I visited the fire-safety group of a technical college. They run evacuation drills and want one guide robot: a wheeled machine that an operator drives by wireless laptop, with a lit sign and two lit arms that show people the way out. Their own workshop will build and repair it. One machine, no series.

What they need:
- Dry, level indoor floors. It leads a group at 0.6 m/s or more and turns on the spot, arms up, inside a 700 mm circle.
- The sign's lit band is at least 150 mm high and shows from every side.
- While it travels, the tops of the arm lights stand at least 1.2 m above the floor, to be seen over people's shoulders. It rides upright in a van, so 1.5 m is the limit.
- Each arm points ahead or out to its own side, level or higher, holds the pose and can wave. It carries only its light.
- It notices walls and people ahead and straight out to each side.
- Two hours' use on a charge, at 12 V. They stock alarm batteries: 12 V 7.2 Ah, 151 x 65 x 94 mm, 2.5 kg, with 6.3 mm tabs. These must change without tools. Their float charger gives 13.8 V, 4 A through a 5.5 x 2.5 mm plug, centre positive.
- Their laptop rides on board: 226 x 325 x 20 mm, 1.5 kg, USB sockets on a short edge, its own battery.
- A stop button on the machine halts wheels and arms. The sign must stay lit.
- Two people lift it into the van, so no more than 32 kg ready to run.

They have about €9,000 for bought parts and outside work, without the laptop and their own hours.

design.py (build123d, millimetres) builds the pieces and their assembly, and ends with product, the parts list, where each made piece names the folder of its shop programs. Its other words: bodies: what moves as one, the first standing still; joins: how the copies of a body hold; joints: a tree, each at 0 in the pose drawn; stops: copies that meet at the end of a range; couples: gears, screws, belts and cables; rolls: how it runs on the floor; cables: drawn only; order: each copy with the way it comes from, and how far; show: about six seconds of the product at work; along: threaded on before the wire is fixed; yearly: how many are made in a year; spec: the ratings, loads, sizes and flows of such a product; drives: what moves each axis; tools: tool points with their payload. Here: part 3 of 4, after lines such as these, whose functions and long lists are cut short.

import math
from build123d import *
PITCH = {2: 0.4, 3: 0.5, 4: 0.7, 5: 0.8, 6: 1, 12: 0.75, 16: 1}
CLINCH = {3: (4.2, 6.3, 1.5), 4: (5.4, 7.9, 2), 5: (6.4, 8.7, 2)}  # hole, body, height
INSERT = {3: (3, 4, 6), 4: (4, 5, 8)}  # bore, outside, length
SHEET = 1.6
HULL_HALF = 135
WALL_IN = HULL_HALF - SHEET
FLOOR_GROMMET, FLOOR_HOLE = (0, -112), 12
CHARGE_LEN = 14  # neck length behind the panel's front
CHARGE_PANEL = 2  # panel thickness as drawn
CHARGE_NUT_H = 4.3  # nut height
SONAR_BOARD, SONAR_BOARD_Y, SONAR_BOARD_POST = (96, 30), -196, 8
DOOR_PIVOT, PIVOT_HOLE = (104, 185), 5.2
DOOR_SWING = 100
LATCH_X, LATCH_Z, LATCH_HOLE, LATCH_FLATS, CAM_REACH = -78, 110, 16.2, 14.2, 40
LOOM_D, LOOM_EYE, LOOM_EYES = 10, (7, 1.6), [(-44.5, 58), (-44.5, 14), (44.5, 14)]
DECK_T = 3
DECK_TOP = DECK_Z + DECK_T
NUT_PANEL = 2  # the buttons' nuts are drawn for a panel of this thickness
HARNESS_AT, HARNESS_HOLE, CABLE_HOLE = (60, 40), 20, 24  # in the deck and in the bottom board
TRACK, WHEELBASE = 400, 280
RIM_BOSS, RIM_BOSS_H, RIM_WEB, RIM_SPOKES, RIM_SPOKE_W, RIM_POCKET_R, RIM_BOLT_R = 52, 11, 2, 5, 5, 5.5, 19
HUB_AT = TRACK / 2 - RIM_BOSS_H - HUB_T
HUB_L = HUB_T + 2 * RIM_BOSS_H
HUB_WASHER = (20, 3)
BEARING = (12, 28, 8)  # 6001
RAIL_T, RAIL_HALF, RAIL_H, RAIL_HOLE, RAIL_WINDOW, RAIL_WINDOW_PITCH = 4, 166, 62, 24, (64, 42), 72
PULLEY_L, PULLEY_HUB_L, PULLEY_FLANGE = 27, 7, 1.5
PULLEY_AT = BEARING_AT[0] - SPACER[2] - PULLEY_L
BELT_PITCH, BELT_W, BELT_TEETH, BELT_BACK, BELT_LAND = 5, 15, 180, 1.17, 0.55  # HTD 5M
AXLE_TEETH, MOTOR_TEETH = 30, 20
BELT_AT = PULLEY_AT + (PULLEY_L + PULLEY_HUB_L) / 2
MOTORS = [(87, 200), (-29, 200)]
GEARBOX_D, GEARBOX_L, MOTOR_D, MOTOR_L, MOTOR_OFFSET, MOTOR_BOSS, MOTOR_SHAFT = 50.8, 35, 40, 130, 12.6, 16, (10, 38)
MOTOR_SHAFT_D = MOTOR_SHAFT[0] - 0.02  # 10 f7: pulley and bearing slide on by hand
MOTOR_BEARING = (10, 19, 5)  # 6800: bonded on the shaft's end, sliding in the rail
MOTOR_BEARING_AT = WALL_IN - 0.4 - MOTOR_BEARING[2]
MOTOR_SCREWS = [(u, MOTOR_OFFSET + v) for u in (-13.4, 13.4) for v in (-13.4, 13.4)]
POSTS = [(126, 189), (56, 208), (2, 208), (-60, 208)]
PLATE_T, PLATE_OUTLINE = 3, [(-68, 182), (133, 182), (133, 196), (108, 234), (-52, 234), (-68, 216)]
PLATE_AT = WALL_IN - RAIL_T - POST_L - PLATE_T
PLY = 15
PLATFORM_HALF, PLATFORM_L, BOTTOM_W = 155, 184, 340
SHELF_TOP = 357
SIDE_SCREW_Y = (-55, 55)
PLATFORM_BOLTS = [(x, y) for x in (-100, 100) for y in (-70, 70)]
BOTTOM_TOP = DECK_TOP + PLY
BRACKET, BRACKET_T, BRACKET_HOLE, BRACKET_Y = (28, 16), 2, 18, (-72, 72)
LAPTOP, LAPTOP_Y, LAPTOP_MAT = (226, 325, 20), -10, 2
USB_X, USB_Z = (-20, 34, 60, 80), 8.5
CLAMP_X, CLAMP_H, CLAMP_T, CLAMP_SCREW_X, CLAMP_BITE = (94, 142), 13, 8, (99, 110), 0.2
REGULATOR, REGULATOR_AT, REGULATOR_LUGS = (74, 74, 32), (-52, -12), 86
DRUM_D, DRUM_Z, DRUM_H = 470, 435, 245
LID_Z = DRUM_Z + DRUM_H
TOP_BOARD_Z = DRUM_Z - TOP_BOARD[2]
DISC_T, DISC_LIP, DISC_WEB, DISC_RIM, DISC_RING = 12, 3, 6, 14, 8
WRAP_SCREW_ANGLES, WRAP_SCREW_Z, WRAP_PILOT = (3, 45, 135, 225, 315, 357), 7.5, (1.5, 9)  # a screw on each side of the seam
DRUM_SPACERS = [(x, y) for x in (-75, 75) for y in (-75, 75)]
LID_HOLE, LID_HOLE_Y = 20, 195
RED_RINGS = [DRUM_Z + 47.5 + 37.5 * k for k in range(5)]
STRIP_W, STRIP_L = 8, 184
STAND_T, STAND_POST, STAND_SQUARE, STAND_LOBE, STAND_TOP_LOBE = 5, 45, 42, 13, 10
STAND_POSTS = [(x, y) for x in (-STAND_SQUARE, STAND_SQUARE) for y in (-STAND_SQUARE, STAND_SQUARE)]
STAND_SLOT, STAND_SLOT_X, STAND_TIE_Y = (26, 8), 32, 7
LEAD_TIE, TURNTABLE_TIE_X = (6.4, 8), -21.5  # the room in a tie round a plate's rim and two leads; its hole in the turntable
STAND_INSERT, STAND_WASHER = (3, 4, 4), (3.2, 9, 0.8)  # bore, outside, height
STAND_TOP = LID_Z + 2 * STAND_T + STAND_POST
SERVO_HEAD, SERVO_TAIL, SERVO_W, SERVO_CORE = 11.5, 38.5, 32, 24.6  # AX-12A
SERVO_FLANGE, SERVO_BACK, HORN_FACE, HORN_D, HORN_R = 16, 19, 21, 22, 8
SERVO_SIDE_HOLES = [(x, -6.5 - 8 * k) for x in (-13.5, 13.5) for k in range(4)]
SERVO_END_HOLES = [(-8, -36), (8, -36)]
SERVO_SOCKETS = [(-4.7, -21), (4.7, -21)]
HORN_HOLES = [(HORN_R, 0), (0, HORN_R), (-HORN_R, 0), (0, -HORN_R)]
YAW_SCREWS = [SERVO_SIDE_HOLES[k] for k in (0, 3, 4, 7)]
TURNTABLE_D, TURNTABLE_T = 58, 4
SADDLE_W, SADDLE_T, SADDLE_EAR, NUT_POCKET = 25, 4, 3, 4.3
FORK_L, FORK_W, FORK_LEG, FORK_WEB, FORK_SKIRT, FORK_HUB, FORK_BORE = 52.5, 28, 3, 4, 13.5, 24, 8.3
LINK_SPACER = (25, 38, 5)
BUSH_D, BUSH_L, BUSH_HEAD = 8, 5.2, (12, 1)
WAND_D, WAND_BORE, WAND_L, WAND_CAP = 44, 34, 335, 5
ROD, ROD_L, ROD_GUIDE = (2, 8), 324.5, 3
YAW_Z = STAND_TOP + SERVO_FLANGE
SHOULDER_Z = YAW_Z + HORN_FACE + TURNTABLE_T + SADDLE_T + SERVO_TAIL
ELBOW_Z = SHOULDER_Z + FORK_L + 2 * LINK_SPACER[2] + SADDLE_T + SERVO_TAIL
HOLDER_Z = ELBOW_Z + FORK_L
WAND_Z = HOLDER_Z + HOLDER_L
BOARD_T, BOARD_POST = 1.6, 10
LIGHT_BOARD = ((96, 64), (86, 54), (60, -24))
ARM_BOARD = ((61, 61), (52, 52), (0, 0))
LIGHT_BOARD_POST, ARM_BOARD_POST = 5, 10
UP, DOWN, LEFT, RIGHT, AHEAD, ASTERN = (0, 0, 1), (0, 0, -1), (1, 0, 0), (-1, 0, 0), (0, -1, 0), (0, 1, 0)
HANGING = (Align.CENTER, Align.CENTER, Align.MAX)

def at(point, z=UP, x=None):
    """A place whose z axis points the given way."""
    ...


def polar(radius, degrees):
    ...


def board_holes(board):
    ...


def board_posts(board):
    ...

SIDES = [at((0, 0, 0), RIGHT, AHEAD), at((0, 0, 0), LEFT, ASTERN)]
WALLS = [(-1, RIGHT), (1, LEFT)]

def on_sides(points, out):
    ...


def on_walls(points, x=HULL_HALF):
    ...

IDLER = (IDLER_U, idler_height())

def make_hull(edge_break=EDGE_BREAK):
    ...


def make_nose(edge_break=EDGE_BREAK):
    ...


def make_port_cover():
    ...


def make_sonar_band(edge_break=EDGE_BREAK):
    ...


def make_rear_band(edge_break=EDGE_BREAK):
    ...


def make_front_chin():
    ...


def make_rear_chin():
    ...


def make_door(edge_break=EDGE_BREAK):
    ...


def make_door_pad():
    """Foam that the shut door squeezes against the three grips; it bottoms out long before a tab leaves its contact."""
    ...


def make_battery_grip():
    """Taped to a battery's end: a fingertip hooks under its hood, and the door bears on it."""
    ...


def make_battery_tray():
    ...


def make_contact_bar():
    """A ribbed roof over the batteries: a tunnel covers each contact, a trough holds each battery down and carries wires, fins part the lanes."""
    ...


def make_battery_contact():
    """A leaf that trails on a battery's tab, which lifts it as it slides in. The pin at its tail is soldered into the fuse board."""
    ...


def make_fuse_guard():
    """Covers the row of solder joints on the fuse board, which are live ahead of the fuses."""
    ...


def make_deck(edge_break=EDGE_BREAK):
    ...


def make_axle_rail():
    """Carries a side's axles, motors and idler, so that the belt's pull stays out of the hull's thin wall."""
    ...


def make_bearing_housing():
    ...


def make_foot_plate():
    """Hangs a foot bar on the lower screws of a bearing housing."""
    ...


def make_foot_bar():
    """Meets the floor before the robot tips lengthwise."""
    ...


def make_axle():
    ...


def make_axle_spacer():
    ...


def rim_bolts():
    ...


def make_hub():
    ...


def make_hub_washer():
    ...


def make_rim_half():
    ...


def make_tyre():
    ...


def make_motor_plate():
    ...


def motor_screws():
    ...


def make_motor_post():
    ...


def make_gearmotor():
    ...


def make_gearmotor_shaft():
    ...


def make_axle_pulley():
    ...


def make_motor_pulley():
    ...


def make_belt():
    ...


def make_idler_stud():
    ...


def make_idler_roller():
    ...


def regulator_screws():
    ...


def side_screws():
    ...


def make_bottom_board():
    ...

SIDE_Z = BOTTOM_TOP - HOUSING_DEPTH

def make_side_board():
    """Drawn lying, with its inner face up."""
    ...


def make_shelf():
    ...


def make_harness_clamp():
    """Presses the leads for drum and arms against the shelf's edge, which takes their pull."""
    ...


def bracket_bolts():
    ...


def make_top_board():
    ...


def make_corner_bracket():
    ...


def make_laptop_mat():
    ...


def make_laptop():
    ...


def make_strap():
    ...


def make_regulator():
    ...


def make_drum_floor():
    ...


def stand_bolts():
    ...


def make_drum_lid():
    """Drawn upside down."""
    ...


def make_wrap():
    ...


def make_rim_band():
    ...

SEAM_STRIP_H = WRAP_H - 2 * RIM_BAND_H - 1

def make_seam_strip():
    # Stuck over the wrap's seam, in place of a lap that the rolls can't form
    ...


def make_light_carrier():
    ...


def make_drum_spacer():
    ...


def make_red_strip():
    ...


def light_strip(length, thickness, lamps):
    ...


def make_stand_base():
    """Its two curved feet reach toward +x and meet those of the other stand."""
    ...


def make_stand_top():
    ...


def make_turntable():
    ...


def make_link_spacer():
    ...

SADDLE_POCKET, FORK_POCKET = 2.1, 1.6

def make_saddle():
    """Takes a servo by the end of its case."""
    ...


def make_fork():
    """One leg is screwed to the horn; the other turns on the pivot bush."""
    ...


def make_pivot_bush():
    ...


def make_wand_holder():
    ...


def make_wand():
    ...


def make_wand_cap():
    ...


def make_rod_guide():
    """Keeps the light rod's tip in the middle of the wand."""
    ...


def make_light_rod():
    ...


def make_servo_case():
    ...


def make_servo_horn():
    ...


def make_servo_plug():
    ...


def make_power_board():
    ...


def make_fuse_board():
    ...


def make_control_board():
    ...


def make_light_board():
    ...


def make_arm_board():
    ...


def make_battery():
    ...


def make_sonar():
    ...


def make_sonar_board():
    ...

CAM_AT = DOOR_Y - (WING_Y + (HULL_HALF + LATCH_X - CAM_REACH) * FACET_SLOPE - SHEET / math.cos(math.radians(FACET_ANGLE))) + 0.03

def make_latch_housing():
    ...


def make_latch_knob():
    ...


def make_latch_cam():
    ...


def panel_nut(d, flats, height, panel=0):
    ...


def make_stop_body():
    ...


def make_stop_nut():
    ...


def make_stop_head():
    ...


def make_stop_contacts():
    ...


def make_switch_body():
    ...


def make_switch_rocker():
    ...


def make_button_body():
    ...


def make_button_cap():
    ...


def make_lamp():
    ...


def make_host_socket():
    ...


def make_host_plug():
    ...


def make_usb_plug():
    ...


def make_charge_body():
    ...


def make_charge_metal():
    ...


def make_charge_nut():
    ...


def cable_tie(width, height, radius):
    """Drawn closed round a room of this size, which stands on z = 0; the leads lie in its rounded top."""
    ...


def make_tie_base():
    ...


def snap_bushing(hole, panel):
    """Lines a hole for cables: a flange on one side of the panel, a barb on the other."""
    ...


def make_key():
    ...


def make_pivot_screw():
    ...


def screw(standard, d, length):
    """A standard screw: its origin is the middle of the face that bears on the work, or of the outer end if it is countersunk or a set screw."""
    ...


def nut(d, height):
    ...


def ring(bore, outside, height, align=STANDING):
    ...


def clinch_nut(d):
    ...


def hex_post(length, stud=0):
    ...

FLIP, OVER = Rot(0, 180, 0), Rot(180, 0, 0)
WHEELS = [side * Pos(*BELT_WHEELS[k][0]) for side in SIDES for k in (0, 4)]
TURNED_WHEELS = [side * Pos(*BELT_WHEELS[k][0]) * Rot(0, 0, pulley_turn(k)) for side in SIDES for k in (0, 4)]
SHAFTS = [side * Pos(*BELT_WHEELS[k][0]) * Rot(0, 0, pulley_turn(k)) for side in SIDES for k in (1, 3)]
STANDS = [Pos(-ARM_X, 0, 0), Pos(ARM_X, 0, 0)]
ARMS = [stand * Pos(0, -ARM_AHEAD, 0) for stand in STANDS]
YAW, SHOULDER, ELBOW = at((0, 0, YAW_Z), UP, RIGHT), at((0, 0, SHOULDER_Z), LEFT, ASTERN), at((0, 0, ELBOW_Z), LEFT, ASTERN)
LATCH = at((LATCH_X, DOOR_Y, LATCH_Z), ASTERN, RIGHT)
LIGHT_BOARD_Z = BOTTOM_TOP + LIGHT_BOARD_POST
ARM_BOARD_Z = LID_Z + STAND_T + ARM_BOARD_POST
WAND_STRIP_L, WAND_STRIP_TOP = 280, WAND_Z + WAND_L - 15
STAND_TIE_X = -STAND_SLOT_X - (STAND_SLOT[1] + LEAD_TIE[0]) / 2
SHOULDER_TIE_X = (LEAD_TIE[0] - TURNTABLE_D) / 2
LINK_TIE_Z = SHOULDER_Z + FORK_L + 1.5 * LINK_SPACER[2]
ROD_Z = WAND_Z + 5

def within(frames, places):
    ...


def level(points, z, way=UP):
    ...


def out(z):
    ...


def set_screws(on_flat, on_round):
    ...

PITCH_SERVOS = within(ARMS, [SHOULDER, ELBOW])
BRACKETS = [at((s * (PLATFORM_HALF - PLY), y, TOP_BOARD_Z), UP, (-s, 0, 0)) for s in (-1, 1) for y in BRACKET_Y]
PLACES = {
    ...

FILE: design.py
    "Rim screw": within(TURNED_WHEELS, [Pos(p.X, p.Y, TRACK / 2 + RIM_BOSS_H) for p in rim_bolts()]),
    "Hub washer": within(WHEELS, out(HUB_AT + HUB_L)),
    "Hub screw": within(WHEELS, out(HUB_AT + HUB_L + HUB_WASHER[1])),
    "Motor plate": within(SIDES, out(PLATE_AT)),
    "Motor post": on_sides(POSTS, PLATE_AT + PLATE_T),
    "Plate screw": [p * FLIP for p in on_sides(POSTS, PLATE_AT)],
    "Wall screw": on_sides(POSTS, HULL_HALF),
    "Gearmotor": on_sides(MOTORS, PLATE_AT),
    "Gearmotor shaft": within(SHAFTS, out(PLATE_AT)),
    "Motor screw": on_sides(motor_screws(), PLATE_AT + PLATE_T),
    "Motor pulley": within(SHAFTS, out(PULLEY_AT)),
    "Motor set screw": within(SHAFTS, set_screws(MOTOR_SHAFT[0] / 2 - 0.5, MOTOR_SHAFT_D / 2)),
    "Motor bearing outer ring": on_sides(MOTORS, MOTOR_BEARING_AT),
    "Motor bearing inner ring": on_sides(MOTORS, MOTOR_BEARING_AT),
    "Belt": within(SIDES, out(BELT_AT - BELT_W / 2)),
    "Idler stud": on_sides([IDLER], WALL_IN - RAIL_T),
    "Idler roller": on_sides([IDLER], WALL_IN - RAIL_T),
    "Idler washer": on_sides([IDLER], HULL_HALF),
    "Idler screw": on_sides([IDLER], HULL_HALF + 1.6),
    # platform
    "Bottom board": out(DECK_TOP),
    "Side board": [at((s * PLATFORM_HALF, 0, SIDE_Z), (-s, 0, 0), (0, -s, 0)) for s in (-1, 1)],
    "Side screw": level(side_screws(), DECK_TOP, DOWN),
    "Platform washer": level(PLATFORM_BOLTS, BOTTOM_TOP),
    "Platform screw": level(PLATFORM_BOLTS, BOTTOM_TOP + 1),
    "Regulator": level([REGULATOR_AT], BOTTOM_TOP),
    "Regulator screw": level(regulator_screws(), BOTTOM_TOP + 3),
    "Light board spacer": level(board_posts(LIGHT_BOARD), BOTTOM_TOP),
    "Light board": level([LIGHT_BOARD[2]], LIGHT_BOARD_Z),
    "Light board screw": level(board_posts(LIGHT_BOARD), LIGHT_BOARD_Z + BOARD_T),
    "Shelf": out(SHELF_TOP - PLY),
    "Shelf screw": on_walls([(y, SHELF_TOP - PLY / 2) for y in SIDE_SCREW_Y], PLATFORM_HALF),
    "Laptop mat": out(SHELF_TOP),
    "Laptop": level([(0, LAPTOP_Y)], SHELF_TOP + LAPTOP_MAT),
    "USB plug": [at((x, LAPTOP_Y + LAPTOP[1] / 2, SHELF_TOP + LAPTOP_MAT + USB_Z), ASTERN, LEFT) for x in USB_X],
    "Harness clamp": [Pos(0, PLATFORM_L / 2, SHELF_TOP - PLY / 2)],
    "Clamp screw": [at((x, PLATFORM_L / 2 + CLAMP_T, SHELF_TOP - PLY / 2), ASTERN) for x in CLAMP_SCREW_X],
    "Laptop strap": out(SHELF_TOP - PLY),
    "Top board": out(TOP_BOARD_Z),
    "Corner bracket": BRACKETS,
    "Bracket bolt": level(bracket_bolts(), DRUM_Z),
    "Bracket nut": level(bracket_bolts(), TOP_BOARD_Z - BRACKET_T, DOWN),
    "Bracket screw": within(BRACKETS, [at((BRACKET_T, 0, -BRACKET_HOLE), LEFT)]),
    # drum
    "Drum floor": out(DRUM_Z),
    "Drum lid": [Pos(0, 0, LID_Z) * OVER],
    "Drum spacer": level(DRUM_SPACERS, DRUM_Z + DISC_WEB),
    "Drum washer": level(DRUM_SPACERS, TOP_BOARD_Z, DOWN),
    "Drum screw": level(DRUM_SPACERS, TOP_BOARD_Z - 1, DOWN),
    "Lid grommet": level([(0, LID_HOLE_Y)], LID_Z),
    "Lid screw": level(DRUM_SPACERS, LID_Z),
    "Light carrier": out(DRUM_Z + DISC_WEB),
    "Red strip": [Pos(0, 0, z) for z in RED_RINGS],
    "Wrap": out(DRUM_Z + DISC_LIP),
    "Rim band": [Pos(0, 0, DRUM_Z + DISC_LIP), Pos(0, 0, LID_Z - DISC_LIP) * OVER],
    "Seam strip": out(DRUM_Z + (DRUM_H - SEAM_STRIP_H) / 2),
    "Wrap screw": [at(polar(DRUM_D / 2, a) + Vector(0, 0, z), polar(1, a)) for z in (DRUM_Z + WRAP_SCREW_Z, LID_Z - WRAP_SCREW_Z) for a in WRAP_SCREW_ANGLES],
    "Stand washer": level(stand_bolts(), LID_Z - DISC_WEB, DOWN),
    "Stand screw": level(stand_bolts(), LID_Z - DISC_WEB - STAND_WASHER[2], DOWN),
    # arms
    "Stand base": [stand * Pos(0, 0, LID_Z) * Rot(0, 0, turn) for stand, turn in zip(STANDS, (0, 180))],
    "Stand post": within(STANDS, level(STAND_POSTS, LID_Z + STAND_T)),
    "Stand top": within(STANDS, [YAW * Pos(0, 0, -SERVO_FLANGE - STAND_T)]),
    "Post screw": within(STANDS, level(STAND_POSTS, STAND_TOP)),
    "Stand insert": within(STANDS, level(board_holes(ARM_BOARD), LID_Z + STAND_T)),
    "Arm board standoff": within(STANDS, level(board_holes(ARM_BOARD), LID_Z + STAND_T)),
    "Arm board": within(STANDS, out(ARM_BOARD_Z)),
    "Arm board screw": within(STANDS, level(board_holes(ARM_BOARD), ARM_BOARD_Z + BOARD_T)),
    "Servo": within(ARMS, [YAW, SHOULDER, ELBOW]),
    "Servo horn": within(ARMS, [YAW, SHOULDER, ELBOW]),
    "Servo plug": within(ARMS, within([YAW, SHOULDER, ELBOW], level(SERVO_SOCKETS, -SERVO_BACK - 2))[1:5]),
    "Yaw screw": within(ARMS, within([YAW], level(YAW_SCREWS, -SERVO_FLANGE - STAND_T, DOWN))),
    "Turntable": within(ARMS, out(YAW_Z + HORN_FACE)),
    "Turntable screw": within(ARMS, level(HORN_HOLES, SHOULDER_Z - SERVO_TAIL - SADDLE_POCKET)),
    "Saddle": PITCH_SERVOS,
    "Saddle screw": within(PITCH_SERVOS, [p for s in (-1, 1) for p in level(SERVO_END_HOLES, s * (SERVO_FLANGE + 0.05 + SADDLE_EAR), (0, 0, s))]),
    "Fork": PITCH_SERVOS,
    "Horn screw": within(PITCH_SERVOS, level(HORN_HOLES, HORN_FACE + FORK_LEG)),
    "Pivot bush": within(PITCH_SERVOS, level([(0, 0)], -SERVO_BACK, DOWN)),
    "Pivot screw": within(PITCH_SERVOS, level([(0, 0)], -SERVO_BACK - BUSH_L - BUSH_HEAD[1], DOWN)),
    "Link spacer": within(ARMS, [at((0, 0, SHOULDER_Z + FORK_L + k * LINK_SPACER[2]), UP, ASTERN) for k in (0, 1)]),
    "Link screw": within(ARMS, level(HORN_HOLES, ELBOW_Z - SERVO_TAIL - SADDLE_POCKET)),
    "Link nut": within(ARMS, [at((x, y, SHOULDER_Z + FORK_L - FORK_WEB + FORK_POCKET), DOWN, ASTERN) for x, y in HORN_HOLES]),
    "Stand tie": within(STANDS, level([(STAND_TIE_X, STAND_TIE_Y)], STAND_TOP, DOWN)),
    "Shoulder tie": within(ARMS, level([(SHOULDER_TIE_X, 0)], YAW_Z + HORN_FACE)),
    "Link tie": within(ARMS, [at((LINK_SPACER[1] / 2, 0, LINK_TIE_Z), RIGHT, AHEAD)]),
    "Wand holder": within(ARMS, out(HOLDER_Z)),
    "Holder insert": within(ARMS, level(HORN_HOLES, HOLDER_Z, DOWN)),
    "Holder screw": within(ARMS, level(HORN_HOLES, HOLDER_Z - FORK_WEB + FORK_POCKET, DOWN)),
    "Light rod": within(ARMS, out(ROD_Z)),
    "Wand strip": within(ARMS, [at((s * ROD[0] / 2, 0, WAND_STRIP_TOP - WAND_STRIP_L / 2), way, UP) for s, way in WALLS]),
    "Wand": within(ARMS, out(WAND_Z)),
    "Wand cap": within(ARMS, out(WAND_Z + WAND_L)),
    "Rod guide": within(ARMS, out(WAND_Z + WAND_L - WAND_CAP)),
}


def lay(name, piece):
    return [place * piece for place in PLACES[name]]


if __name__ == "__main__":
    assembly = Compound(children=[
        *lay("Hull", make_hull()),  # Hull
        *lay("Nose", make_nose()),  # Nose
        *lay("Port cover", make_port_cover()),  # Port cover
        *lay("Charge socket", make_charge_body()),  # Charge socket
        *lay("Charge pin", make_charge_metal()),  # Charge pin
        *lay("Charge nut", make_charge_nut()),  # Charge nut
        *lay("Sonar band", make_sonar_band()),  # Sonar band
        *lay("Front chin", make_front_chin()),  # Front chin
        *lay("Rear band", make_rear_band()),  # Rear band
        *lay("Rear chin", make_rear_chin()),  # Rear chin
        *lay("Door", make_door()),  # Door
        *lay("Door pad", make_door_pad()),  # Door pad
        *lay("Deck", make_deck()),  # Deck
        *lay("Deck nut", clinch_nut(4)),  # Deck nut
        *lay("Deck screw", screw("ISO7380", 4, 8)),  # Deck screw
        *lay("Bulkhead nut", clinch_nut(3)),  # Bulkhead nut
        *lay("Nose screw", screw("ISO7380", 3, 6)),  # Nose screw
        *lay("Tab nut", clinch_nut(3)),  # Tab nut
        *lay("Tab screw", screw("ISO7380", 3, 5)),  # Tab screw
        *lay("Floor standoff", ring(3, CLINCH[3][0], BOARD_POST)),  # Floor standoff
        *lay("Power board", make_power_board()),  # Power board
        *lay("Control board", make_control_board()),  # Control board
        *lay("Floor board screw", screw("ISO7380", 3, 6)),  # Floor board screw
        *lay("Floor grommet", snap_bushing(FLOOR_HOLE, SHEET)),  # Floor grommet
        *lay("Sonar", make_sonar()),  # Sonar
        *lay("Sonar standoff", ring(3, CLINCH[3][0], SONAR_BOARD_POST)),  # Sonar standoff
        *lay("Sonar board", make_sonar_board()),  # Sonar board
        *lay("Sonar board screw", screw("ISO7380", 3, 6)),  # Sonar board screw
        *lay("White strip", light_strip(STRIP_L, 3.5, 11)),  # White strip
        *lay("Battery tray", make_battery_tray()),  # Battery tray
        *lay("Tray stud", ring(0, 4, 10)),  # Tray stud
        *lay("Tray nut", nut(4, 5)),  # Tray nut
        *lay("Contact bar", make_contact_bar()),  # Contact bar
        *lay("Foot insert", ring(*INSERT[4], HANGING)),  # Foot insert
        *lay("Bar insert", ring(*INSERT[3], HANGING)),  # Bar insert
        *lay("Bar screw", screw("ISO7380", 4, 10)),  # Bar screw
        *lay("Cheek screw", screw("ISO7380", 3, 8)),  # Cheek screw
        *lay("Battery contact", make_battery_contact()),  # Battery contact
        *lay("Contact screw", screw("ISO7380", 3, 6)),  # Contact screw
        *lay("Fuse board", make_fuse_board()),  # Fuse board
        *lay("Fuse guard", make_fuse_guard()),  # Fuse guard
        *lay("Fuse board screw", screw("ISO7380", 3, 8)),  # Fuse board screw
        *lay("Tie base", make_tie_base()),  # Tie base
        *lay("Loom tie", cable_tie(LOOM_D, LOOM_D + LOOM_EYE[1], 3)),  # Loom tie
        *lay("Battery", make_battery()),  # Battery
        *lay("Battery grip", make_battery_grip()),  # Battery grip
        *lay("Door washer", ring(5.3, 10, 1)),  # Door washer
        *lay("Door pivot", make_pivot_screw()),  # Door pivot
        *lay("Door pivot nut", nut(4, 5)),  # Door pivot nut
        *lay("Door stop nut", clinch_nut(4)),  # Door stop nut
        *lay("Door stop screw", screw("ISO7380", 4, 8)),  # Door stop screw
        *lay("Latch housing", make_latch_housing()),  # Latch housing
        *lay("Latch nut", panel_nut(16, 19, 3)),  # Latch nut
        *lay("Latch knob", make_latch_knob()),  # Latch knob
        *lay("Latch cam", make_latch_cam()),  # Latch cam
        *lay("Latch screw", screw("ISO7380", 3, 6)),  # Latch screw
        *lay("Platform nut", clinch_nut(5)),  # Platform nut
        *lay("Deck grommet", snap_bushing(HARNESS_HOLE, DECK_T)),  # Deck grommet
        *lay("Stop body", make_stop_body()),  # Stop body
        *lay("Stop head", make_stop_head()),  # Stop head
        *lay("Stop contacts", make_stop_contacts()),  # Stop contacts
        *lay("Stop nut", make_stop_nut()),  # Stop nut
        *lay("Main switch", make_switch_body()),  # Main switch
        *lay("Main switch rocker", make_switch_rocker()),  # Main switch rocker
        *lay("Button body", make_button_body()),  # Button body
        *lay("Button cap", make_button_cap()),  # Button cap
        *lay("Button nut", panel_nut(12, 14, 3, NUT_PANEL)),  # Button nut
        *lay("Status lamp", make_lamp()),  # Status lamp
        *lay("Host socket", make_host_socket()),  # Host socket
        *lay("Host screw", screw("ISO7380", 3, 5)),  # Host screw
        *lay("Host plug", make_host_plug()),  # Host plug
        *lay("Axle rail", make_axle_rail()),  # Axle rail
        *lay("Rail nut", clinch_nut(4)),  # Rail nut
        *lay("Rail screw", screw("ISO7380", 4, 8)),  # Rail screw
        *lay("Bearing housing", make_bearing_housing()),  # Bearing housing
        *lay("Housing screw", screw("ISO4762", 4, 14)),  # Housing screw
        *lay("Foot plate", make_foot_plate()),  # Foot plate
        *lay("Foot screw", screw("ISO4762", 4, 18)),  # Foot screw
        *lay("Foot bar", make_foot_bar()),  # Foot bar
        *lay("Foot bar screw", screw("ISO7380", 5, 12)),  # Foot bar screw
        *lay("Bearing outer ring", ring(17.2, BEARING[1], BEARING[2])),  # Bearing outer ring
        *lay("Bearing inner ring", ring(BEARING[0], 17.1, BEARING[2])),  # Bearing inner ring
        *lay("Axle", make_axle()),  # Axle
        *lay("Axle spacer", make_axle_spacer()),  # Axle spacer
        *lay("Axle key", make_key()),  # Axle key
        *lay("Axle pulley", make_axle_pulley()),  # Axle pulley
        *lay("Axle set screw", screw("ISO4026", 4, 6)),  # Axle set screw
        *lay("Hub", make_hub()),  # Hub
        *lay("Rim half", make_rim_half()),  # Rim half
        *lay("Tyre", make_tyre()),  # Tyre
        *lay("Rim screw", screw("ISO4762", 5, 30)),  # Rim screw
        *lay("Hub washer", make_hub_washer()),  # Hub washer
        *lay("Hub screw", screw("ISO7380", 5, 12)),  # Hub screw
        *lay("Motor plate", make_motor_plate()),  # Motor plate
        *lay("Motor post", make_motor_post()),  # Motor post
        *lay("Plate screw", screw("ISO7380", 4, 12)),  # Plate screw
        *lay("Wall screw", screw("ISO7380", 4, 14)),  # Wall screw
        *lay("Gearmotor", make_gearmotor()),  # Gearmotor
        *lay("Gearmotor shaft", make_gearmotor_shaft()),  # Gearmotor shaft
        *lay("Motor screw", screw("ISO7380", 4, 10)),  # Motor screw
        *lay("Motor pulley", make_motor_pulley()),  # Motor pulley
        *lay("Motor set screw", screw("ISO4026", 4, 6)),  # Motor set screw
        *lay("Motor bearing outer ring", ring(13, *MOTOR_BEARING[1:])),  # Motor bearing outer ring
        *lay("Motor bearing inner ring", ring(MOTOR_BEARING[0], 12.9, MOTOR_BEARING[2])),  # Motor bearing inner ring
        *lay("Belt", make_belt()),  # Belt
        *lay("Idler stud", make_idler_stud()),  # Idler stud
        *lay("Idler roller", make_idler_roller()),  # Idler roller
        *lay("Idler washer", ring(6.4, 18, 1.6)),  # Idler washer
        *lay("Idler screw", screw("ISO7380", 6, 20)),  # Idler screw
        *lay("Bottom board", make_bottom_board()),  # Bottom board
        *lay("Side board", make_side_board()),  # Side board
        *lay("Side screw", screw("WOOD", 4, 40)),  # Side screw
        *lay("Platform washer", ring(5.3, 15, 1)),  # Platform washer
        *lay("Platform screw", screw("ISO7380", 5, 22)),  # Platform screw
        *lay("Regulator", make_regulator()),  # Regulator
        *lay("Regulator screw", screw("TAPPING", 4.2, 13)),  # Regulator screw
        *lay("Light board spacer", ring(3.2, 6, LIGHT_BOARD_POST)),  # Light board spacer
        *lay("Light board", make_light_board()),  # Light board
        *lay("Light board screw", screw("TAPPING", 2.9, 16)),  # Light board screw
        *lay("Shelf", make_shelf()),  # Shelf
        *lay("Shelf screw", screw("WOOD", 4, 40)),  # Shelf screw
        *lay("Laptop mat", make_laptop_mat()),  # Laptop mat
        *lay("Laptop", make_laptop()),  # Laptop
        *lay("Laptop strap", make_strap()),  # Laptop strap
        *lay("USB plug", make_usb_plug()),  # USB plug
        *lay("Harness clamp", make_harness_clamp()),  # Harness clamp
        *lay("Clamp screw", screw("TAPPING", 2.9, 19)),  # Clamp screw
        *lay("Top board", make_top_board()),  # Top board
        *lay("Corner bracket", make_corner_bracket()),  # Corner bracket
        *lay("Bracket bolt", screw("ISO10642", 4, 20)),  # Bracket bolt
        *lay("Bracket nut", nut(4, 5)),  # Bracket nut

        *lay("Bracket screw", screw("TAPPING", 4.2, 13)),  # Bracket screw
        *lay("Drum floor", make_drum_floor()),  # Drum floor
        *lay("Drum lid", make_drum_lid()),  # Drum lid
        *lay("Drum spacer", make_drum_spacer()),  # Drum spacer
        *lay("Drum washer", ring(5.3, 15, 1)),  # Drum washer
        *lay("Drum screw", screw("ISO7380", 5, 35)),  # Drum screw
        *lay("Lid screw", screw("ISO10642", 5, 20)),  # Lid screw
        *lay("Light carrier", make_light_carrier()),  # Light carrier
        *lay("Red strip", make_red_strip()),  # Red strip
        *lay("Lid grommet", snap_bushing(LID_HOLE, DISC_WEB)),  # Lid grommet
        *lay("Wrap", make_wrap()),  # Wrap
        *lay("Rim band", make_rim_band()),  # Rim band
        *lay("Seam strip", make_seam_strip()),  # Seam strip
        *lay("Wrap screw", screw("TAPPING", 2.2, 9.5)),  # Wrap screw
        *lay("Stand washer", ring(*STAND_WASHER)),  # Stand washer
        *lay("Stand screw", screw("ISO4762", 3, 20)),  # Stand screw
        *lay("Stand base", make_stand_base()),  # Stand base
        *lay("Stand post", hex_post(STAND_POST)),  # Stand post
        *lay("Stand top", make_stand_top()),  # Stand top
        *lay("Post screw", screw("ISO4762", 3, 12)),  # Post screw
        *lay("Stand insert", ring(*STAND_INSERT, HANGING)),  # Stand insert
        *lay("Arm board standoff", hex_post(ARM_BOARD_POST, 4.5)),  # Arm board standoff
        *lay("Arm board", make_arm_board()),  # Arm board
        *lay("Arm board screw", screw("ISO7380", 3, 6)),  # Arm board screw
        *lay("Servo", make_servo_case()),  # Servo
        *lay("Servo horn", make_servo_horn()),  # Servo horn
        *lay("Servo plug", make_servo_plug()),  # Servo plug
        *lay("Yaw screw", screw("ISO4762", 2, 8)),  # Yaw screw
        *lay("Turntable", make_turntable()),  # Turntable
        *lay("Turntable screw", screw("ISO4762", 2, 10)),  # Turntable screw
        *lay("Saddle", make_saddle()),  # Saddle
        *lay("Saddle screw", screw("ISO4762", 2, 6)),  # Saddle screw
        *lay("Fork", make_fork()),  # Fork
        *lay("Horn screw", screw("ISO4762", 2, 6)),  # Horn screw
        *lay("Pivot bush", make_pivot_bush()),  # Pivot bush
        *lay("Pivot screw", screw("ISO7380", 3, 10)),  # Pivot screw
        *lay("Link spacer", make_link_spacer()),  # Link spacer
        *lay("Link screw", screw("ISO4762", 2, 16)),  # Link screw
        *lay("Link nut", nut(2, 1.6)),  # Link nut
        *lay("Stand tie", cable_tie(*LEAD_TIE, 1.4)),  # Stand tie
        *lay("Shoulder tie", cable_tie(LEAD_TIE[0], LEAD_TIE[1] - STAND_T + TURNTABLE_T, 1.4)),  # Shoulder tie
        *lay("Link tie", cable_tie(LINK_SPACER[0], LINK_SPACER[1] + 3, 3)),  # Link tie
        *lay("Wand holder", make_wand_holder()),  # Wand holder
        *lay("Holder insert", ring(2, 3, 4, HANGING)),  # Holder insert
        *lay("Holder screw", screw("ISO4762", 2, 6)),  # Holder screw
        *lay("Light rod", make_light_rod()),  # Light rod
        *lay("Wand strip", light_strip(WAND_STRIP_L, 0.5, 17)),  # Wand strip
        *lay("Wand", make_wand()),  # Wand
        *lay("Wand cap", make_wand_cap()),  # Wand cap
        *lay("Rod guide", make_rod_guide()),  # Rod guide
    ])


def copies(name, *numbers):
    return [f"{name}-{k}" for k in numbers or range(1, len(PLACES[name]) + 1)]


def share(k, of, *names):
    """The copies that belong to wheel, side, arm or joint k of so many."""
    return [c for name in names for c in copies(name)[k * len(PLACES[name]) // of:(k + 1) * len(PLACES[name]) // of]]


def every(*names):
    return share(0, 1, *names)


def made(folder, material, finish, **more):
    return {"folder": folder, "material": material, "finish": finish, **more}


def standard(name, finish=None):
    return {"bought": name, **({"finish": finish} if finish else {})}


def unit(name, material, finish, grams, threads=None, **more):
    return {"bought": name, "material": material, "finish": finish, "grams": grams, **({"threads": threads} if threads else {}), **more}


def thread(d, start, end, male=False):
    return {"male": male, "d": d, "pitch": PITCH[d], "from": start, "to": end}


def pulley_threads(along_x, along_y, hub):
    z = PULLEY_HUB_L / 2
    return [thread(4, (along_x, 0, z), (hub, 0, z)), thread(4, (0, along_y, z), (0, hub, z))]


SHEET_ALLOY, BAR_ALLOY = "aluminium 5052-H32", "aluminium 6061-T6"
RED, BLACK, WHITE, BLACK_PLASTIC, BLACK_STEEL, BRIGHT = "#a3161f paint", "black paint", "#ece8de paint", "black plastic", "blackened steel", "zinc steel"
LIT_OPAL = "#f7545e plastic"
WAND_FOAM = "#fbfbff opal plastic"  # translucent polyethylene foam
LATCH_UNIT = "quarter-turn wing latch 16 mm with detent, cam 40"
CHARGE_UNIT = "DC barrel socket, panel 5.5 x 2.5, M12, 24 V 5 A"
SHORT_TIE, LONG_TIE = "cable tie 2.5 x 100, nylon, 80 N", "cable tie 2.5 x 200, nylon, 80 N"
STOP_UNIT = "emergency stop button 16 mm, 30 mm head, twist release, 2 NC"
SWITCH_UNIT = "round rocker switch, hole 20, on-off, 10 A, 3 mm panel"
BUTTON_UNIT = "panel push button 12 mm, momentary, flush, 2 A"
MOTOR_UNIT = "brushed spur gear motor 51 mm, 12 V, 50:1, 105 rpm, 2.2 N m at 3.3 A, 10 x 38 shaft on ball bearings, optical encoder"
IDLER_UNIT = "smooth belt idler 28 x 20 on two ball bearings, tapped M6"
SERVO_UNIT = "servo Dynamixel AX-12A, 9-12 V, 254:1, 1.5 N m at 1.5 A stall, 59 rpm"
SERVO_THREADS = [thread(3, (0, 0, -SERVO_BACK), (0, 0, 6 - SERVO_BACK))] + [
    thread(2, (x, y, s * SERVO_FLANGE), (x, y, s * (SERVO_FLANGE - 3.5))) for x, y in SERVO_SIDE_HOLES + SERVO_END_HOLES for s in (-1, 1)]

PIECES = {
    "Hull": made("hull", SHEET_ALLOY, RED),
    "Nose": made("nose", SHEET_ALLOY, RED),
    "Port cover": made("port_cover", "ABS", BLACK_PLASTIC),
    "Charge socket": unit(CHARGE_UNIT, "pa6, glass-filled", BLACK_PLASTIC, 2.01, [{**thread(12, (0, 0, -CHARGE_LEN), (0, 0, 0), male=True), "pitch": 1}]),
    "Charge pin": unit(CHARGE_UNIT, "brass, nickel-plated", "nickel", 0.55),
    "Charge nut": unit(CHARGE_UNIT, "brass, nickel-plated", "nickel", 2.07, [{**thread(12, (0, 0, -CHARGE_PANEL - CHARGE_NUT_H), (0, 0, -CHARGE_PANEL)), "pitch": 1}]),
    "Sonar band": made("sonar_band", SHEET_ALLOY, RED),
    "Front chin": made("front_chin", SHEET_ALLOY, RED),
    "Rear band": made("rear_band", SHEET_ALLOY, RED),
    "Rear chin": made("rear_chin", SHEET_ALLOY, RED),
    "Door": made("door", SHEET_ALLOY, RED),
    "Door pad": made("door_pad", "foam", "dark grey foam"),
    "Deck": made("deck", SHEET_ALLOY, BLACK),
    "Deck nut": standard("CLINCH M4"),
    "Deck screw": standard("ISO7380 M4x8", BLACK_STEEL),
    "Bulkhead nut": standard("CLINCH M3"),
    "Nose screw": standard("ISO7380 M3x6", BLACK_STEEL),
    "Tab nut": standard("CLINCH M3"),
    "Tab screw": standard("ISO7380 M3x5", BRIGHT),
    "Floor standoff": standard("STANDOFF M3x10"),
    "Power board": made("power_board", "FR4", "green plastic"),
    "Control board": made("control_board", "FR4", "green plastic"),
    "Floor board screw": standard("ISO7380 M3x6"),
    "Floor grommet": unit("open snap bushing for a 12 mm hole, 1.6 mm panel, nylon", "PA6", BLACK_PLASTIC, 0.4, flexible=True),
    "Sonar": unit("electrostatic sonar transducer 50 kHz, 42 mm, SensComp 600", "stainless steel 304", "#4a4232 paint", 8),
    "Sonar standoff": standard("STANDOFF M3x8"),
    "Sonar board": unit("sonar ranging module, 8 channels, 5 V 0.1 A", "FR4", "green plastic", 30),
    "Sonar board screw": standard("ISO7380 M3x6"),
    "White strip": unit("white LED strip 12 V 0.9 W, 8 mm, self-adhesive, in a silicone sleeve", "silicone", "#f4f6ff plastic", 7),
    "Battery tray": made("battery_tray", SHEET_ALLOY, "aluminium"),
    "Tray stud": standard("STUD M4x10"),
    "Tray nut": standard("ISO10511 M4"),
    "Contact bar": made("contact_bar", "PA12", "white plastic"),
    "Foot insert": standard("INSERT M4x8"),
    "Bar insert": standard("INSERT M3x6"),
    "Bar screw": standard("ISO7380 M4x10"),
    "Cheek screw": standard("ISO7380 M3x8"),
    "Battery contact": made("battery_contact", "phosphor bronze", "tin", flexible=True),
    "Contact screw": standard("ISO7380 M3x6"),
    "Fuse board": made("fuse_board", "FR4", "green plastic"),
    "Fuse guard": made("fuse_guard", "PA12", "white plastic"),
    "Fuse board screw": standard("ISO7380 M3x8"),
    "Tie base": unit("self-adhesive base for cable ties, 19 x 19, nylon", "PA6", BLACK_PLASTIC, 0.7),
    "Loom tie": unit(SHORT_TIE, "PA6", BLACK_PLASTIC, 0.2, flexible=True),
    "Battery": unit("sealed lead-acid battery 12 V 7.2 Ah, 151 x 65 x 94", "ABS", "dark grey plastic", 2500),
    "Battery grip": made("battery_grip", "PA12", "white plastic"),
    "Door washer": standard("NYLON M5"),
    "Door pivot": unit("shoulder screw 5 x 5, M4, 12.9", "alloy steel", BLACK_STEEL, 3.2, [thread(4, (0, 0, -5), (0, 0, -13), male=True)]),
    "Door pivot nut": standard("ISO10511 M4"),
    "Door stop nut": standard("CLINCH M4"),
    "Door stop screw": standard("ISO7380 M4x8"),
    "Latch housing": unit(LATCH_UNIT, "zinc", BLACK, 18, [thread(16, (0, 0, 0), (0, 0, 0.1 - CAM_AT), male=True)]),
    "Latch nut": unit(LATCH_UNIT, "mild steel", "zinc steel", 3, [thread(16, (0, 0, 0), (0, 0, -3))]),
    "Latch knob": unit(LATCH_UNIT, "zinc", BLACK, 20, [thread(3, (0, 0, -CAM_AT - 1.9), (0, 0, 5 - CAM_AT))]),
    "Latch cam": unit(LATCH_UNIT, "mild steel", "zinc steel", 9),
    "Latch screw": standard("ISO7380 M3x6"),
    "Platform nut": standard("CLINCH M5"),
    "Deck grommet": unit("open snap bushing for a 20 mm hole, 3 mm panel, nylon", "PA6", BLACK_PLASTIC, 0.8, flexible=True),
    "Stop body": unit(STOP_UNIT, "PA6", BLACK_PLASTIC, 5, [thread(16, (0, 0, -9.5), (0, 0, -0.5), male=True)]),
    "Stop head": unit(STOP_UNIT, "PA6", "red plastic", 6),
    "Stop contacts": unit(STOP_UNIT, "PA6", "grey plastic", 5),
    "Stop nut": unit(STOP_UNIT, "PA6", "grey plastic", 1.5, [thread(16, (0, 0, -2), (0, 0, -5.9))]),
    "Main switch": unit(SWITCH_UNIT, "PA6", BLACK_PLASTIC, 4.1),
    "Main switch rocker": unit(SWITCH_UNIT, "PC", BLACK_PLASTIC, 1.6),
    "Button body": unit(BUTTON_UNIT, "stainless steel 304", "stainless steel", 5, [thread(12, (0, 0, 0), (0, 0, -12), male=True)]),
    "Button cap": unit(BUTTON_UNIT, "stainless steel 304", "stainless steel", 0.8),
    "Button nut": unit(BUTTON_UNIT, "brass", "nickel", 1.1, [thread(12, (0, 0, -2), (0, 0, -5))]),
    "Status lamp": standard("LED 5", "green plastic"),
    "Host socket": unit("D-sub socket DE-9, solder cups", "mild steel", "nickel", 6),
    "Host screw": standard("ISO7380 M3x5"),
    "Host plug": unit("D-sub plug DE-9, right-angled, moulded on a USB-to-serial lead", "PVC", BLACK_PLASTIC, 12),
    "Axle rail": made("axle_rail", SHEET_ALLOY, "aluminium"),
    "Rail nut": standard("CLINCH M4"),
    "Rail screw": standard("ISO7380 M4x8", BRIGHT),
    "Bearing housing": made("bearing_housing", BAR_ALLOY, "aluminium"),
    "Housing screw": standard("ISO4762 M4x14"),
    "Foot plate": made("foot_plate", SHEET_ALLOY, "aluminium"),
    "Foot screw": standard("ISO4762 M4x18"),
    "Foot bar": made("foot_bar", BAR_ALLOY, "aluminium"),
    "Foot bar screw": standard("ISO7380 M5x12"),
    "Bearing outer ring": standard("BEARING 6001"),
    "Bearing inner ring": standard("BEARING 6001"),
    "Axle": made("axle", "steel C45", "blackened steel"),
    "Axle spacer": made("axle_spacer", BAR_ALLOY, "aluminium"),
    "Axle key": unit("parallel key DIN6885 A 4 x 4 x 16, steel C45", "steel C45", "bright steel", 1.9),
    "Axle pulley": unit("timing pulley HTD 5M, 30 teeth, 15 mm belt, bore 12, keyway", "aluminium 6061", "aluminium", 97, pulley_threads(7.8, 6, 16.5)),
    "Axle set screw": standard("ISO4026 M4x6"),
    "Hub": made("hub", BAR_ALLOY, "aluminium"),
    "Rim half": made("rim_half", BAR_ALLOY, "#e0a512 paint"),
    "Tyre": unit("ribbed tyre 200 x 50 (ETRTO 50-94), foam filled, 75 kg", "rubber", "#33353a rubber", 460),
    "Rim screw": standard("ISO4762 M5x30"),
    "Hub washer": made("hub_washer", "mild steel S235", "zinc steel"),
    "Hub screw": standard("ISO7380 M5x12"),
    "Motor plate": made("motor_plate", SHEET_ALLOY, "aluminium"),
    "Motor post": made("motor_post", BAR_ALLOY, "aluminium"),
    "Plate screw": standard("ISO7380 M4x12"),
    "Wall screw": standard("ISO7380 M4x14", BRIGHT),
    "Gearmotor": unit(MOTOR_UNIT, "mild steel", "zinc steel", 560, [thread(4, (u, v, 0), (u, v, -9)) for u, v in MOTOR_SCREWS]),
    "Gearmotor shaft": unit(MOTOR_UNIT, "steel C45", "bright steel", 21),
    "Motor screw": standard("ISO7380 M4x10"),
    "Motor pulley": unit("timing pulley HTD 5M, 20 teeth, 15 mm belt, bore 10", "aluminium 6061", "aluminium", 40, pulley_threads(5, 5, 11.5)),
    "Motor set screw": standard("ISO4026 M4x6"),
    "Motor bearing outer ring": standard("BEARING 6800"),
    "Motor bearing inner ring": standard("BEARING 6800"),
    "Belt": unit("timing belt round-tooth 5 mm, 15 wide, endless, 900 long, 180 teeth", "rubber", "black rubber", 46, flexible=True),
    "Idler stud": unit(IDLER_UNIT, "steel C45", "bright steel", 18, [thread(6, (0, 0, 0), (0, 0, -16))]),
    "Idler roller": unit(IDLER_UNIT, "aluminium 6061", "aluminium", 34),
    "Idler washer": unit("large or penny washer ISO7093 M6, 18 x 1.6, zinc steel", "mild steel", "zinc steel", 2.8),
    "Idler screw": standard("ISO7380 M6x20"),
    "Bottom board": made("bottom_board", "plywood", BLACK),
    "Side board": made("side_board", "plywood", BLACK),
    "Side screw": standard("WOOD 4x40"),
    "Platform washer": unit("large or penny washer ISO7093 M5, 15 x 1, zinc steel", "mild steel", "zinc steel", 1.2),
    "Platform screw": standard("ISO7380 M5x22", BLACK_STEEL),
    "Regulator": unit("buck-boost DC regulator 9-15 V in, 11.5 V 10 A out, 6 W loss, potted, with keyed sockets", "aluminium A380", BLACK, 280),
    "Regulator screw": standard("TAPPING 4.2x13"),
    "Light board spacer": unit("round spacer M3 x 5, bore 3.2, outside 6, nylon", "PA6", BLACK_PLASTIC, 0.1),
    "Light board": made("light_board", "FR4", "green plastic"),
    "Light board screw": standard("TAPPING 2.9x16"),
    "Shelf": made("shelf", "plywood", BLACK),
    "Shelf screw": standard("WOOD 4x40", BLACK_STEEL),
    "Laptop mat": made("laptop_mat", "rubber", "black rubber"),
    "Laptop": unit("laptop 13 inch with wireless LAN and its own battery", "aluminium 6061", "#55555a paint", 1500),
    "Laptop strap": unit("hook-and-loop strap 25 x 600", "webbing", "black fabric", 12, flexible=True),
    "USB plug": unit("USB plug, USB-A, moulded on its lead", "PVC", BLACK_PLASTIC, 5),
    "Harness clamp": made("harness_clamp", "PA12", BLACK_PLASTIC),
    "Clamp screw": standard("TAPPING 2.9x19", BLACK_STEEL),
    "Top board": made("top_board", "plywood", BLACK),
    "Corner bracket": made("corner_bracket", "mild steel S235", "zinc steel"),
    "Bracket bolt": standard("ISO10642 M4x20"),
    "Bracket nut": standard("ISO10511 M4"),
    "Bracket screw": standard("TAPPING 4.2x13"),
    "Drum floor": made("drum_floor", "plywood", WHITE),
    "Drum lid": made("drum_lid", "plywood", WHITE),
    "Drum spacer": made("drum_spacer", BAR_ALLOY, "aluminium"),
    "Drum washer": unit("large or penny washer ISO7093 M5, 15 x 1, zinc steel", "mild steel", "zinc steel", 1.2),
    "Drum screw": standard("ISO7380 M5x35"),
    "Lid screw": standard("ISO10642 M5x20", WHITE),
    "Light carrier": made("light_carrier", "ABS", "white plastic"),
    "Red strip": unit("red LED strip 12 V 5.6 W, 8 mm, self-adhesive, 790 long", "polyimide", "red plastic", 10, flexible=True),
    "Lid grommet": unit("open snap bushing for a 20 mm hole, 6 mm panel, nylon", "PA6", BLACK_PLASTIC, 1, flexible=True),
    "Wrap": made("wrap", "PC", LIT_OPAL, flexible=True),
    "Rim band": made("rim_band", "ABS", "#e6dfcd plastic", flexible=True),
    "Seam strip": made("seam_strip", "PC", LIT_OPAL, flexible=True),
    "Wrap screw": standard("TAPPING 2.2x9.5", WHITE),
    "Stand washer": unit("large or penny washer ISO7093 M3, 9 x 0.8, zinc steel", "mild steel", "zinc steel", 0.35),
    "Stand screw": standard("ISO4762 M3x20"),
    "Stand base": made("stand_base", "ABS", BLACK_PLASTIC),
    "Stand post": unit("hexagon standoff M3 x 45, female-female, 5.5 across flats, aluminium", "aluminium 6061", BLACK, 2.8, [thread(3, (0, 0, 0), (0, 0, 10)), thread(3, (0, 0, STAND_POST), (0, 0, STAND_POST - 10))]),
    "Stand top": made("stand_top", "ABS", BLACK_PLASTIC),
    "Post screw": standard("ISO4762 M3x12", BLACK_STEEL),
    "Stand insert": standard("INSERT M3x4"),
    "Arm board standoff": unit("male-female hexagon standoff M3 x 10 + 4.5, 5.5 across flats, aluminium", "aluminium 6061", BLACK, 0.7, [thread(3, (0, 0, 0), (0, 0, -4.5), male=True), thread(3, (0, 0, ARM_BOARD_POST), (0, 0, ARM_BOARD_POST - 7))]),
    "Arm board": made("arm_board", "FR4", BLACK_PLASTIC),
    "Arm board screw": standard("ISO7380 M3x6", BLACK_STEEL),
    "Servo": unit(SERVO_UNIT, "PA6", "#1c1c1e plastic", 51, SERVO_THREADS),
    "Servo horn": unit(SERVO_UNIT, "PA6", "#1c1c1e plastic", 3.6, [thread(2, (x, y, HORN_FACE), (x, y, HORN_FACE - 4.8)) for x, y in HORN_HOLES]),
    "Servo plug": unit("keyed plug, 3 pins at 2.5 mm, 3 A", "PA6", BLACK_PLASTIC, 0.3),
    "Yaw screw": standard("ISO4762 M2x8", BLACK_STEEL),
    "Turntable": made("turntable", "ABS", BLACK_PLASTIC),
    "Turntable screw": standard("ISO4762 M2x10", BLACK_STEEL),
    "Saddle": made("saddle", "PA12", BLACK_PLASTIC),
    "Saddle screw": standard("ISO4762 M2x6", BLACK_STEEL),
    "Fork": made("fork", "PA12", BLACK_PLASTIC),
    "Horn screw": standard("ISO4762 M2x6", BLACK_STEEL),
    "Pivot bush": made("pivot_bush", "acetal (POM)", BLACK_PLASTIC),
    "Pivot screw": standard("ISO7380 M3x10", BLACK_STEEL),
    "Link spacer": made("link_spacer", "ABS", BLACK_PLASTIC),
    "Link screw": standard("ISO4762 M2x16", BLACK_STEEL),
    "Link nut": standard("ISO4032 M2"),
    "Stand tie": unit(SHORT_TIE, "PA6", BLACK_PLASTIC, 0.2, flexible=True),
    "Shoulder tie": unit(SHORT_TIE, "PA6", BLACK_PLASTIC, 0.2, flexible=True),
    "Link tie": unit(LONG_TIE, "PA6", BLACK_PLASTIC, 0.45, flexible=True),
    "Wand holder": made("wand_holder", "PA12", BLACK_PLASTIC),
    "Holder insert": standard("INSERT M2x4"),
    "Holder screw": standard("ISO4762 M2x6", BLACK_STEEL),
    "Light rod": made("light_rod", "PC", "clear"),
    "Wand strip": unit("white LED strip 12 V 1.4 W, 8 mm, self-adhesive", "polyimide", "white plastic", 3),
    "Wand": made("wand", "foam", WAND_FOAM),
    "Wand cap": made("wand_cap", "foam", WAND_FOAM),
    "Rod guide": made("rod_guide", "foam", WAND_FOAM),
}

# ---------------------------------------------------------------- bodies, joints and drives

SIDE_NAMES = ("right", "left")
WHEEL_NAMES = ("right front wheel", "right rear wheel", "left rear wheel", "left front wheel")
MOTOR_NAMES = tuple(name.replace("wheel", "motor") for name in WHEEL_NAMES)
MOTOR_TORQUE, MOTOR_PEAK, MOTOR_RPM, BELT_EFFICIENCY = 2.2, 4, 105, 0.94  # the peak is at the power board's trip of 12 A a side
BELT_RATIO = AXLE_TEETH / MOTOR_TEETH


def spot(place):
    return tuple(place.position)


def hinge(name, on, moves, place, axis, limit=None):
    return {"name": name, "type": "hinge", "on": on, "moves": moves, "at": spot(place), "axis": axis, **({"range": [-limit, limit]} if limit else {})}


def slide(name, place, axis, travel, **more):
    return {"name": name, "type": "slide", "on": "base", "moves": name, "at": spot(place), "axis": axis, "range": [0, travel], **more}


bodies = {"base": ["Hull-1"]}
joints, couples, drives = [], [], []
for k, (wheel, motor) in enumerate(zip(WHEEL_NAMES, MOTOR_NAMES)):
    bodies[wheel] = share(k, 4, "Axle", "Bearing inner ring", "Axle spacer", "Axle key", "Axle pulley", "Axle set screw", "Hub", "Rim half", "Tyre", "Rim screw", "Hub washer", "Hub screw")
    bodies[motor] = share(k, 4, "Gearmotor shaft", "Motor pulley", "Motor set screw", "Motor bearing inner ring")
    joints += [hinge(wheel, "base", wheel, PLACES["Bearing housing"][k], LEFT), hinge(motor, "base", motor, PLACES["Gearmotor"][k], LEFT)]
for k, side in enumerate(SIDE_NAMES):
    lead, belt, pulley_copy = WHEEL_NAMES[2 * k], f"Belt-{k + 1}", f"Axle pulley-{2 * k + 1}"
    bodies[f"{side} idler"] = share(k, 2, "Idler roller")
    joints.append(hinge(f"{side} idler", "base", f"{side} idler", PLACES["Idler stud"][k], LEFT))
    couples += [{"follows": WHEEL_NAMES[2 * k + 1], "drive": lead, "between": [f"Axle pulley-{2 * k + 2}", pulley_copy], "belt": belt},
                {"follows": f"{side} idler", "drive": lead, "between": [f"Idler roller-{k + 1}", pulley_copy], "belt": belt, "crossed": True},
                *({"follows": MOTOR_NAMES[m], "drive": WHEEL_NAMES[m], "between": [f"Motor pulley-{m + 1}", f"Axle pulley-{m + 1}"], "belt": belt} for m in (2 * k, 2 * k + 1))]
    # A side's two motors share one bridge and one belt; each is listed with the wheel beside it
    drives += [{"joint": WHEEL_NAMES[m], "by": share(m, 4, "Gearmotor", "Gearmotor shaft"), "rated": round(MOTOR_TORQUE * BELT_RATIO * BELT_EFFICIENCY, 1),
                "peak": round(MOTOR_PEAK * BELT_RATIO * BELT_EFFICIENCY, 1), "speed": MOTOR_RPM * 6 / BELT_RATIO, "brake": False} for m in (2 * k, 2 * k + 1)]
for k, side in enumerate(SIDE_NAMES):
    servo, lower, upper = 3 * k + 1, 2 * k, 2 * k + 1
    bodies[f"{side} shoulder"] = [f"Servo horn-{servo}", f"Servo-{servo + 1}", *copies("Servo plug", 4 * k + 2, 4 * k + 3), *share(k, 2, "Turntable", "Turntable screw", "Shoulder tie"),
                                  *share(lower, 4, "Saddle", "Saddle screw", "Pivot bush", "Pivot screw")]
    bodies[f"{side} upper arm"] = [f"Servo horn-{servo + 1}", f"Servo-{servo + 2}", f"Servo plug-{4 * k + 4}", *share(lower, 4, "Fork", "Horn screw"),
                                   *share(k, 2, "Link spacer", "Link screw", "Link nut", "Link tie"), *share(upper, 4, "Saddle", "Saddle screw", "Pivot bush", "Pivot screw")]
    bodies[f"{side} forearm"] = [f"Servo horn-{servo + 2}", *share(upper, 4, "Fork", "Horn screw"),
                                 *share(k, 2, "Wand holder", "Holder insert", "Holder screw", "Light rod", "Wand strip", "Wand", "Rod guide", "Wand cap")]
    joints += [hinge(f"{side} yaw", "base", f"{side} shoulder", ARMS[k] * YAW * Pos(0, 0, HORN_FACE), UP, 150),
               hinge(f"{side} pitch", f"{side} shoulder", f"{side} upper arm", ARMS[k] * SHOULDER, LEFT, 100),
               hinge(f"{side} elbow", f"{side} upper arm", f"{side} forearm", ARMS[k] * ELBOW, LEFT, 110)]
    # The servo's steady rating is a fifth of its stall torque; a level arm asks 0.28 N m of the pitch servo.
    drives += [{"joint": f"{side} {axis}", "by": [f"Servo-{servo + n}", f"Servo horn-{servo + n}"], "rated": 0.3, "peak": 1.5, "speed": 354, "brake": False}
               for n, axis in enumerate(("yaw", "pitch", "elbow"))]
bodies["door"] = every("Door", "Door pad", "Latch housing", "Latch nut")
bodies["latch"] = every("Latch knob", "Latch cam", "Latch screw")
bodies["stop button"] = every("Stop head")
bodies["main switch"] = every("Main switch rocker")
joints += [{**hinge("door", "base", "door", Pos(*DOOR_PIVOT, LATCH_Z), DOWN), "range": [0, DOOR_SWING], "after": {"latch": 90}, "holds_by": "hand"},
           {**hinge("latch", "door", "latch", LATCH, AHEAD), "range": [0, 90], "holds_by": ["Latch knob-1", "Latch housing-1"]},
           slide("stop button", PLACES["Stop head"][0], DOWN, 4, holds_by=["Stop head-1", "Stop body-1"]),
           {**hinge("main switch", "base", "main switch", PLACES["Main switch"][0], RIGHT), "range": [0, 20], "holds_by": ["Main switch rocker-1", "Main switch-1"]}]
for k, name in enumerate(("reset button", "motors button")):
    bodies[name] = share(k, 2, "Button cap")
    joints.append(slide(name, PLACES["Button cap"][k], DOWN, 1.5, holds_by=share(k, 2, "Button cap", "Button body")))
for k, place in enumerate(PLACES["Battery"], 1):
    bodies[f"battery {k}"] = [f"Battery-{k}", f"Battery grip-{k}"]
    joints.append(slide(f"battery {k}", place, ASTERN, 190, comes_out=True, after={"latch": 90, "door": DOOR_SWING}))


def joined(some, others, how):
    """Each of some to its share of the others."""
    return [[a, others[k * len(others) // len(some)], how] for k, a in enumerate(some)]


joins = [
    *joined(every("Deck nut", "Bulkhead nut", "Floor standoff"), ["Hull-1"], "press"),
    *joined(copies("Tab nut"), ["Nose-1", "Sonar band-1", "Sonar band-1", "Rear band-1", "Rear band-1"], "press"),
    *joined(copies("Rail nut"), copies("Axle rail"), "press"),
    *joined(copies("Sonar standoff"), ["Front chin-1"], "press"),
    *joined(copies("Tray stud"), ["Battery tray-1"], "press"),
    *joined(every("Foot insert", "Bar insert"), ["Contact bar-1"], "press"),  # knurled, and melted in
    *joined(copies("Battery contact"), ["Fuse board-1"], "solder"),
    *joined(copies("Battery grip"), copies("Battery"), "glue"),  # acrylic foam tape
    ["Tie base-1", "Deck-1", "glue"],
    *joined(copies("Loom tie"), 3 * ["Contact bar-1"] + ["Tie base-1"], "tie"),
    *joined(every("Stand tie", "Shoulder tie", "Link tie"), every("Stand top", "Turntable") + copies("Link spacer", 2, 4), "tie"),
    ["Door stop nut-1", "Rear chin-1", "press"],
    *joined(copies("Platform nut"), ["Deck-1"], "press"),
    ["Front chin-1", "Sonar band-1", "weld"], ["Rear chin-1", "Rear band-1", "weld"],
    *joined(copies("Sonar"), 3 * ["Sonar band-1"] + ["Hull-1"], "glue"),
    *joined(copies("White strip"), ["Hull-1"], "glue"),
    *joined(copies("Status lamp"), ["Deck-1"], "glue"),
    ["Port cover-1", "Nose-1", "glue"], ["Door pad-1", "Door-1", "glue"], ["Laptop mat-1", "Shelf-1", "glue"],
    ["Floor grommet-1", "Hull-1", "snap"], ["Deck grommet-1", "Deck-1", "snap"], ["Lid grommet-1", "Drum lid-1", "snap"], ["Main switch-1", "Deck-1", "snap"],
    ["Laptop strap-1", "Shelf-1", "tie"], ["Laptop strap-1", "Laptop-1", "tie"],  # closed by hook and loop
    *joined(every("Bearing inner ring"), copies("Axle"), "press"),
    # A gearhead's shaft bears no pressing: the ring slides on, and anaerobic retaining compound of medium strength keeps it from creeping.
    *joined(copies("Motor bearing inner ring"), copies("Gearmotor shaft"), "glue"),
    *joined(copies("Red strip"), ["Light carrier-1"], "glue"),
    *joined(every("Rim band", "Seam strip"), ["Wrap-1"], "glue"),  # double-sided tape
    *joined(copies("Holder insert"), copies("Wand holder"), "press"),  # knurled, and melted in
    *joined(copies("Stand insert"), copies("Stand base"), "press"),  # knurled, and melted in
    *joined(copies("Light rod"), copies("Wand holder"), "glue"),
    *joined(copies("Wand strip"), copies("Light rod"), "glue"),
    *joined(copies("Wand"), copies("Wand holder"), "glue"),  # polyolefin hot-melt, which takes on this foam
    *joined(copies("Rod guide"), copies("Wand"), "glue"), *joined(copies("Wand cap"), copies("Wand"), "glue"),
    # Plugs are held by the spring of their contacts and come off by hand
    *joined(copies("USB plug"), ["Laptop-1"], "press"), ["Host plug-1", "Host socket-1", "press"],
    *[[f"Servo plug-{4 * k + n + 1}", f"Servo-{3 * k + (n + 1) // 2 + 1}", "press"] for k in range(2) for n in range(4)],
]

# ---------------------------------------------------------------- order of assembly
# Screws in wheels, pulleys and motor mounts, and the door's stop screw, get medium thread-locker; those in the arms have a nylon patch.
# The batteries go in last, when the hull is shut.


def put(names, way=UP, travel=30):
    return {"put": names, "from": way, "travel": travel}


def led(names, *moves):
    return {"put": names, "path": list(moves)}


def along_axes(name, numbers=(), sign=1, travel=20):
    """Screws, nuts and the like come along their own axes: one step for each way."""
    ways = {}
    for copy in copies(name, *numbers):
        way = Plane(PLACES[name][int(copy.rpartition("-")[2]) - 1]).z_dir * sign
        ways.setdefault(tuple(round(v, 4) + 0 for v in way), []).append(copy)
    return [put(names, way, travel) for way, names in ways.items()]


def numbers(k, of, name):
    return [int(c.rpartition("-")[2]) for c in share(k, of, name)]


def group(name, *steps):
    return {"group": name, "steps": list(steps)}


def first(*names):
    return {"put": list(names)}


def opposite(way):
    return tuple(-v for v in way)


order = [first("Hull-1"), put(copies("Deck nut"), DOWN, 10), *along_axes("Bulkhead nut", travel=10), put(copies("Floor standoff"), DOWN, 15), put(["Floor grommet-1"], UP, 10),
         put(every("Power board", "Control board"), UP, 200), put(copies("Floor board screw"))]
for k, (_, outward) in enumerate(WALLS):
    inward = opposite(outward)
    order += [group(f"rail {k + 1}", first(f"Axle rail-{k + 1}"), put(share(k, 2, "Rail nut"), inward, 10)), led([f"@rail {k + 1}"], tuple(40 * v for v in inward), (0, 0, 200)),
              put(share(k, 2, "Rail screw"), outward)]
    for w in (2 * k, 2 * k + 1):
        inner, outer = 2 * w + 1, 2 * w + 2
        order += [group(f"stub axle {w + 1}", first(f"Axle-{w + 1}"), put([f"Bearing inner ring-{inner}", f"Bearing outer ring-{inner}"], inward, 50),
                        put([f"Bearing inner ring-{outer}", f"Bearing outer ring-{outer}"], outward, 50), put([f"Bearing housing-{w + 1}"], outward, 90),
                        put([f"Axle spacer-{inner}"], inward, 40), put([f"Axle spacer-{outer}"], outward, 40), *along_axes("Axle key", (inner, outer), travel=8)),
                  put([f"@stub axle {w + 1}"], outward, 50), put([f"Foot plate-{w + 1}"], outward, 50), put(share(w, 4, "Housing screw", "Foot screw"), outward),
                  put([f"Axle pulley-{w + 1}"], inward, 32), *along_axes("Axle set screw", (inner, outer), travel=12)]
order += [group("contact bar", first("Contact bar-1"), put(copies("Foot insert"), DOWN), *along_axes("Bar insert"), put(copies("Battery contact"), DOWN), put(copies("Contact screw"), DOWN),
                put(["Fuse board-1"], ASTERN), put(["Fuse guard-1"], ASTERN), put(copies("Fuse board screw"), ASTERN)),
          group("battery tray", first("Battery tray-1"), put(copies("Tray stud"), UP, 15), put(["@contact bar"], UP, 40), put(copies("Bar screw"), DOWN), *along_axes("Cheek screw")),
          put(["@battery tray"], UP, 200), put(copies("Tray nut"), DOWN)]
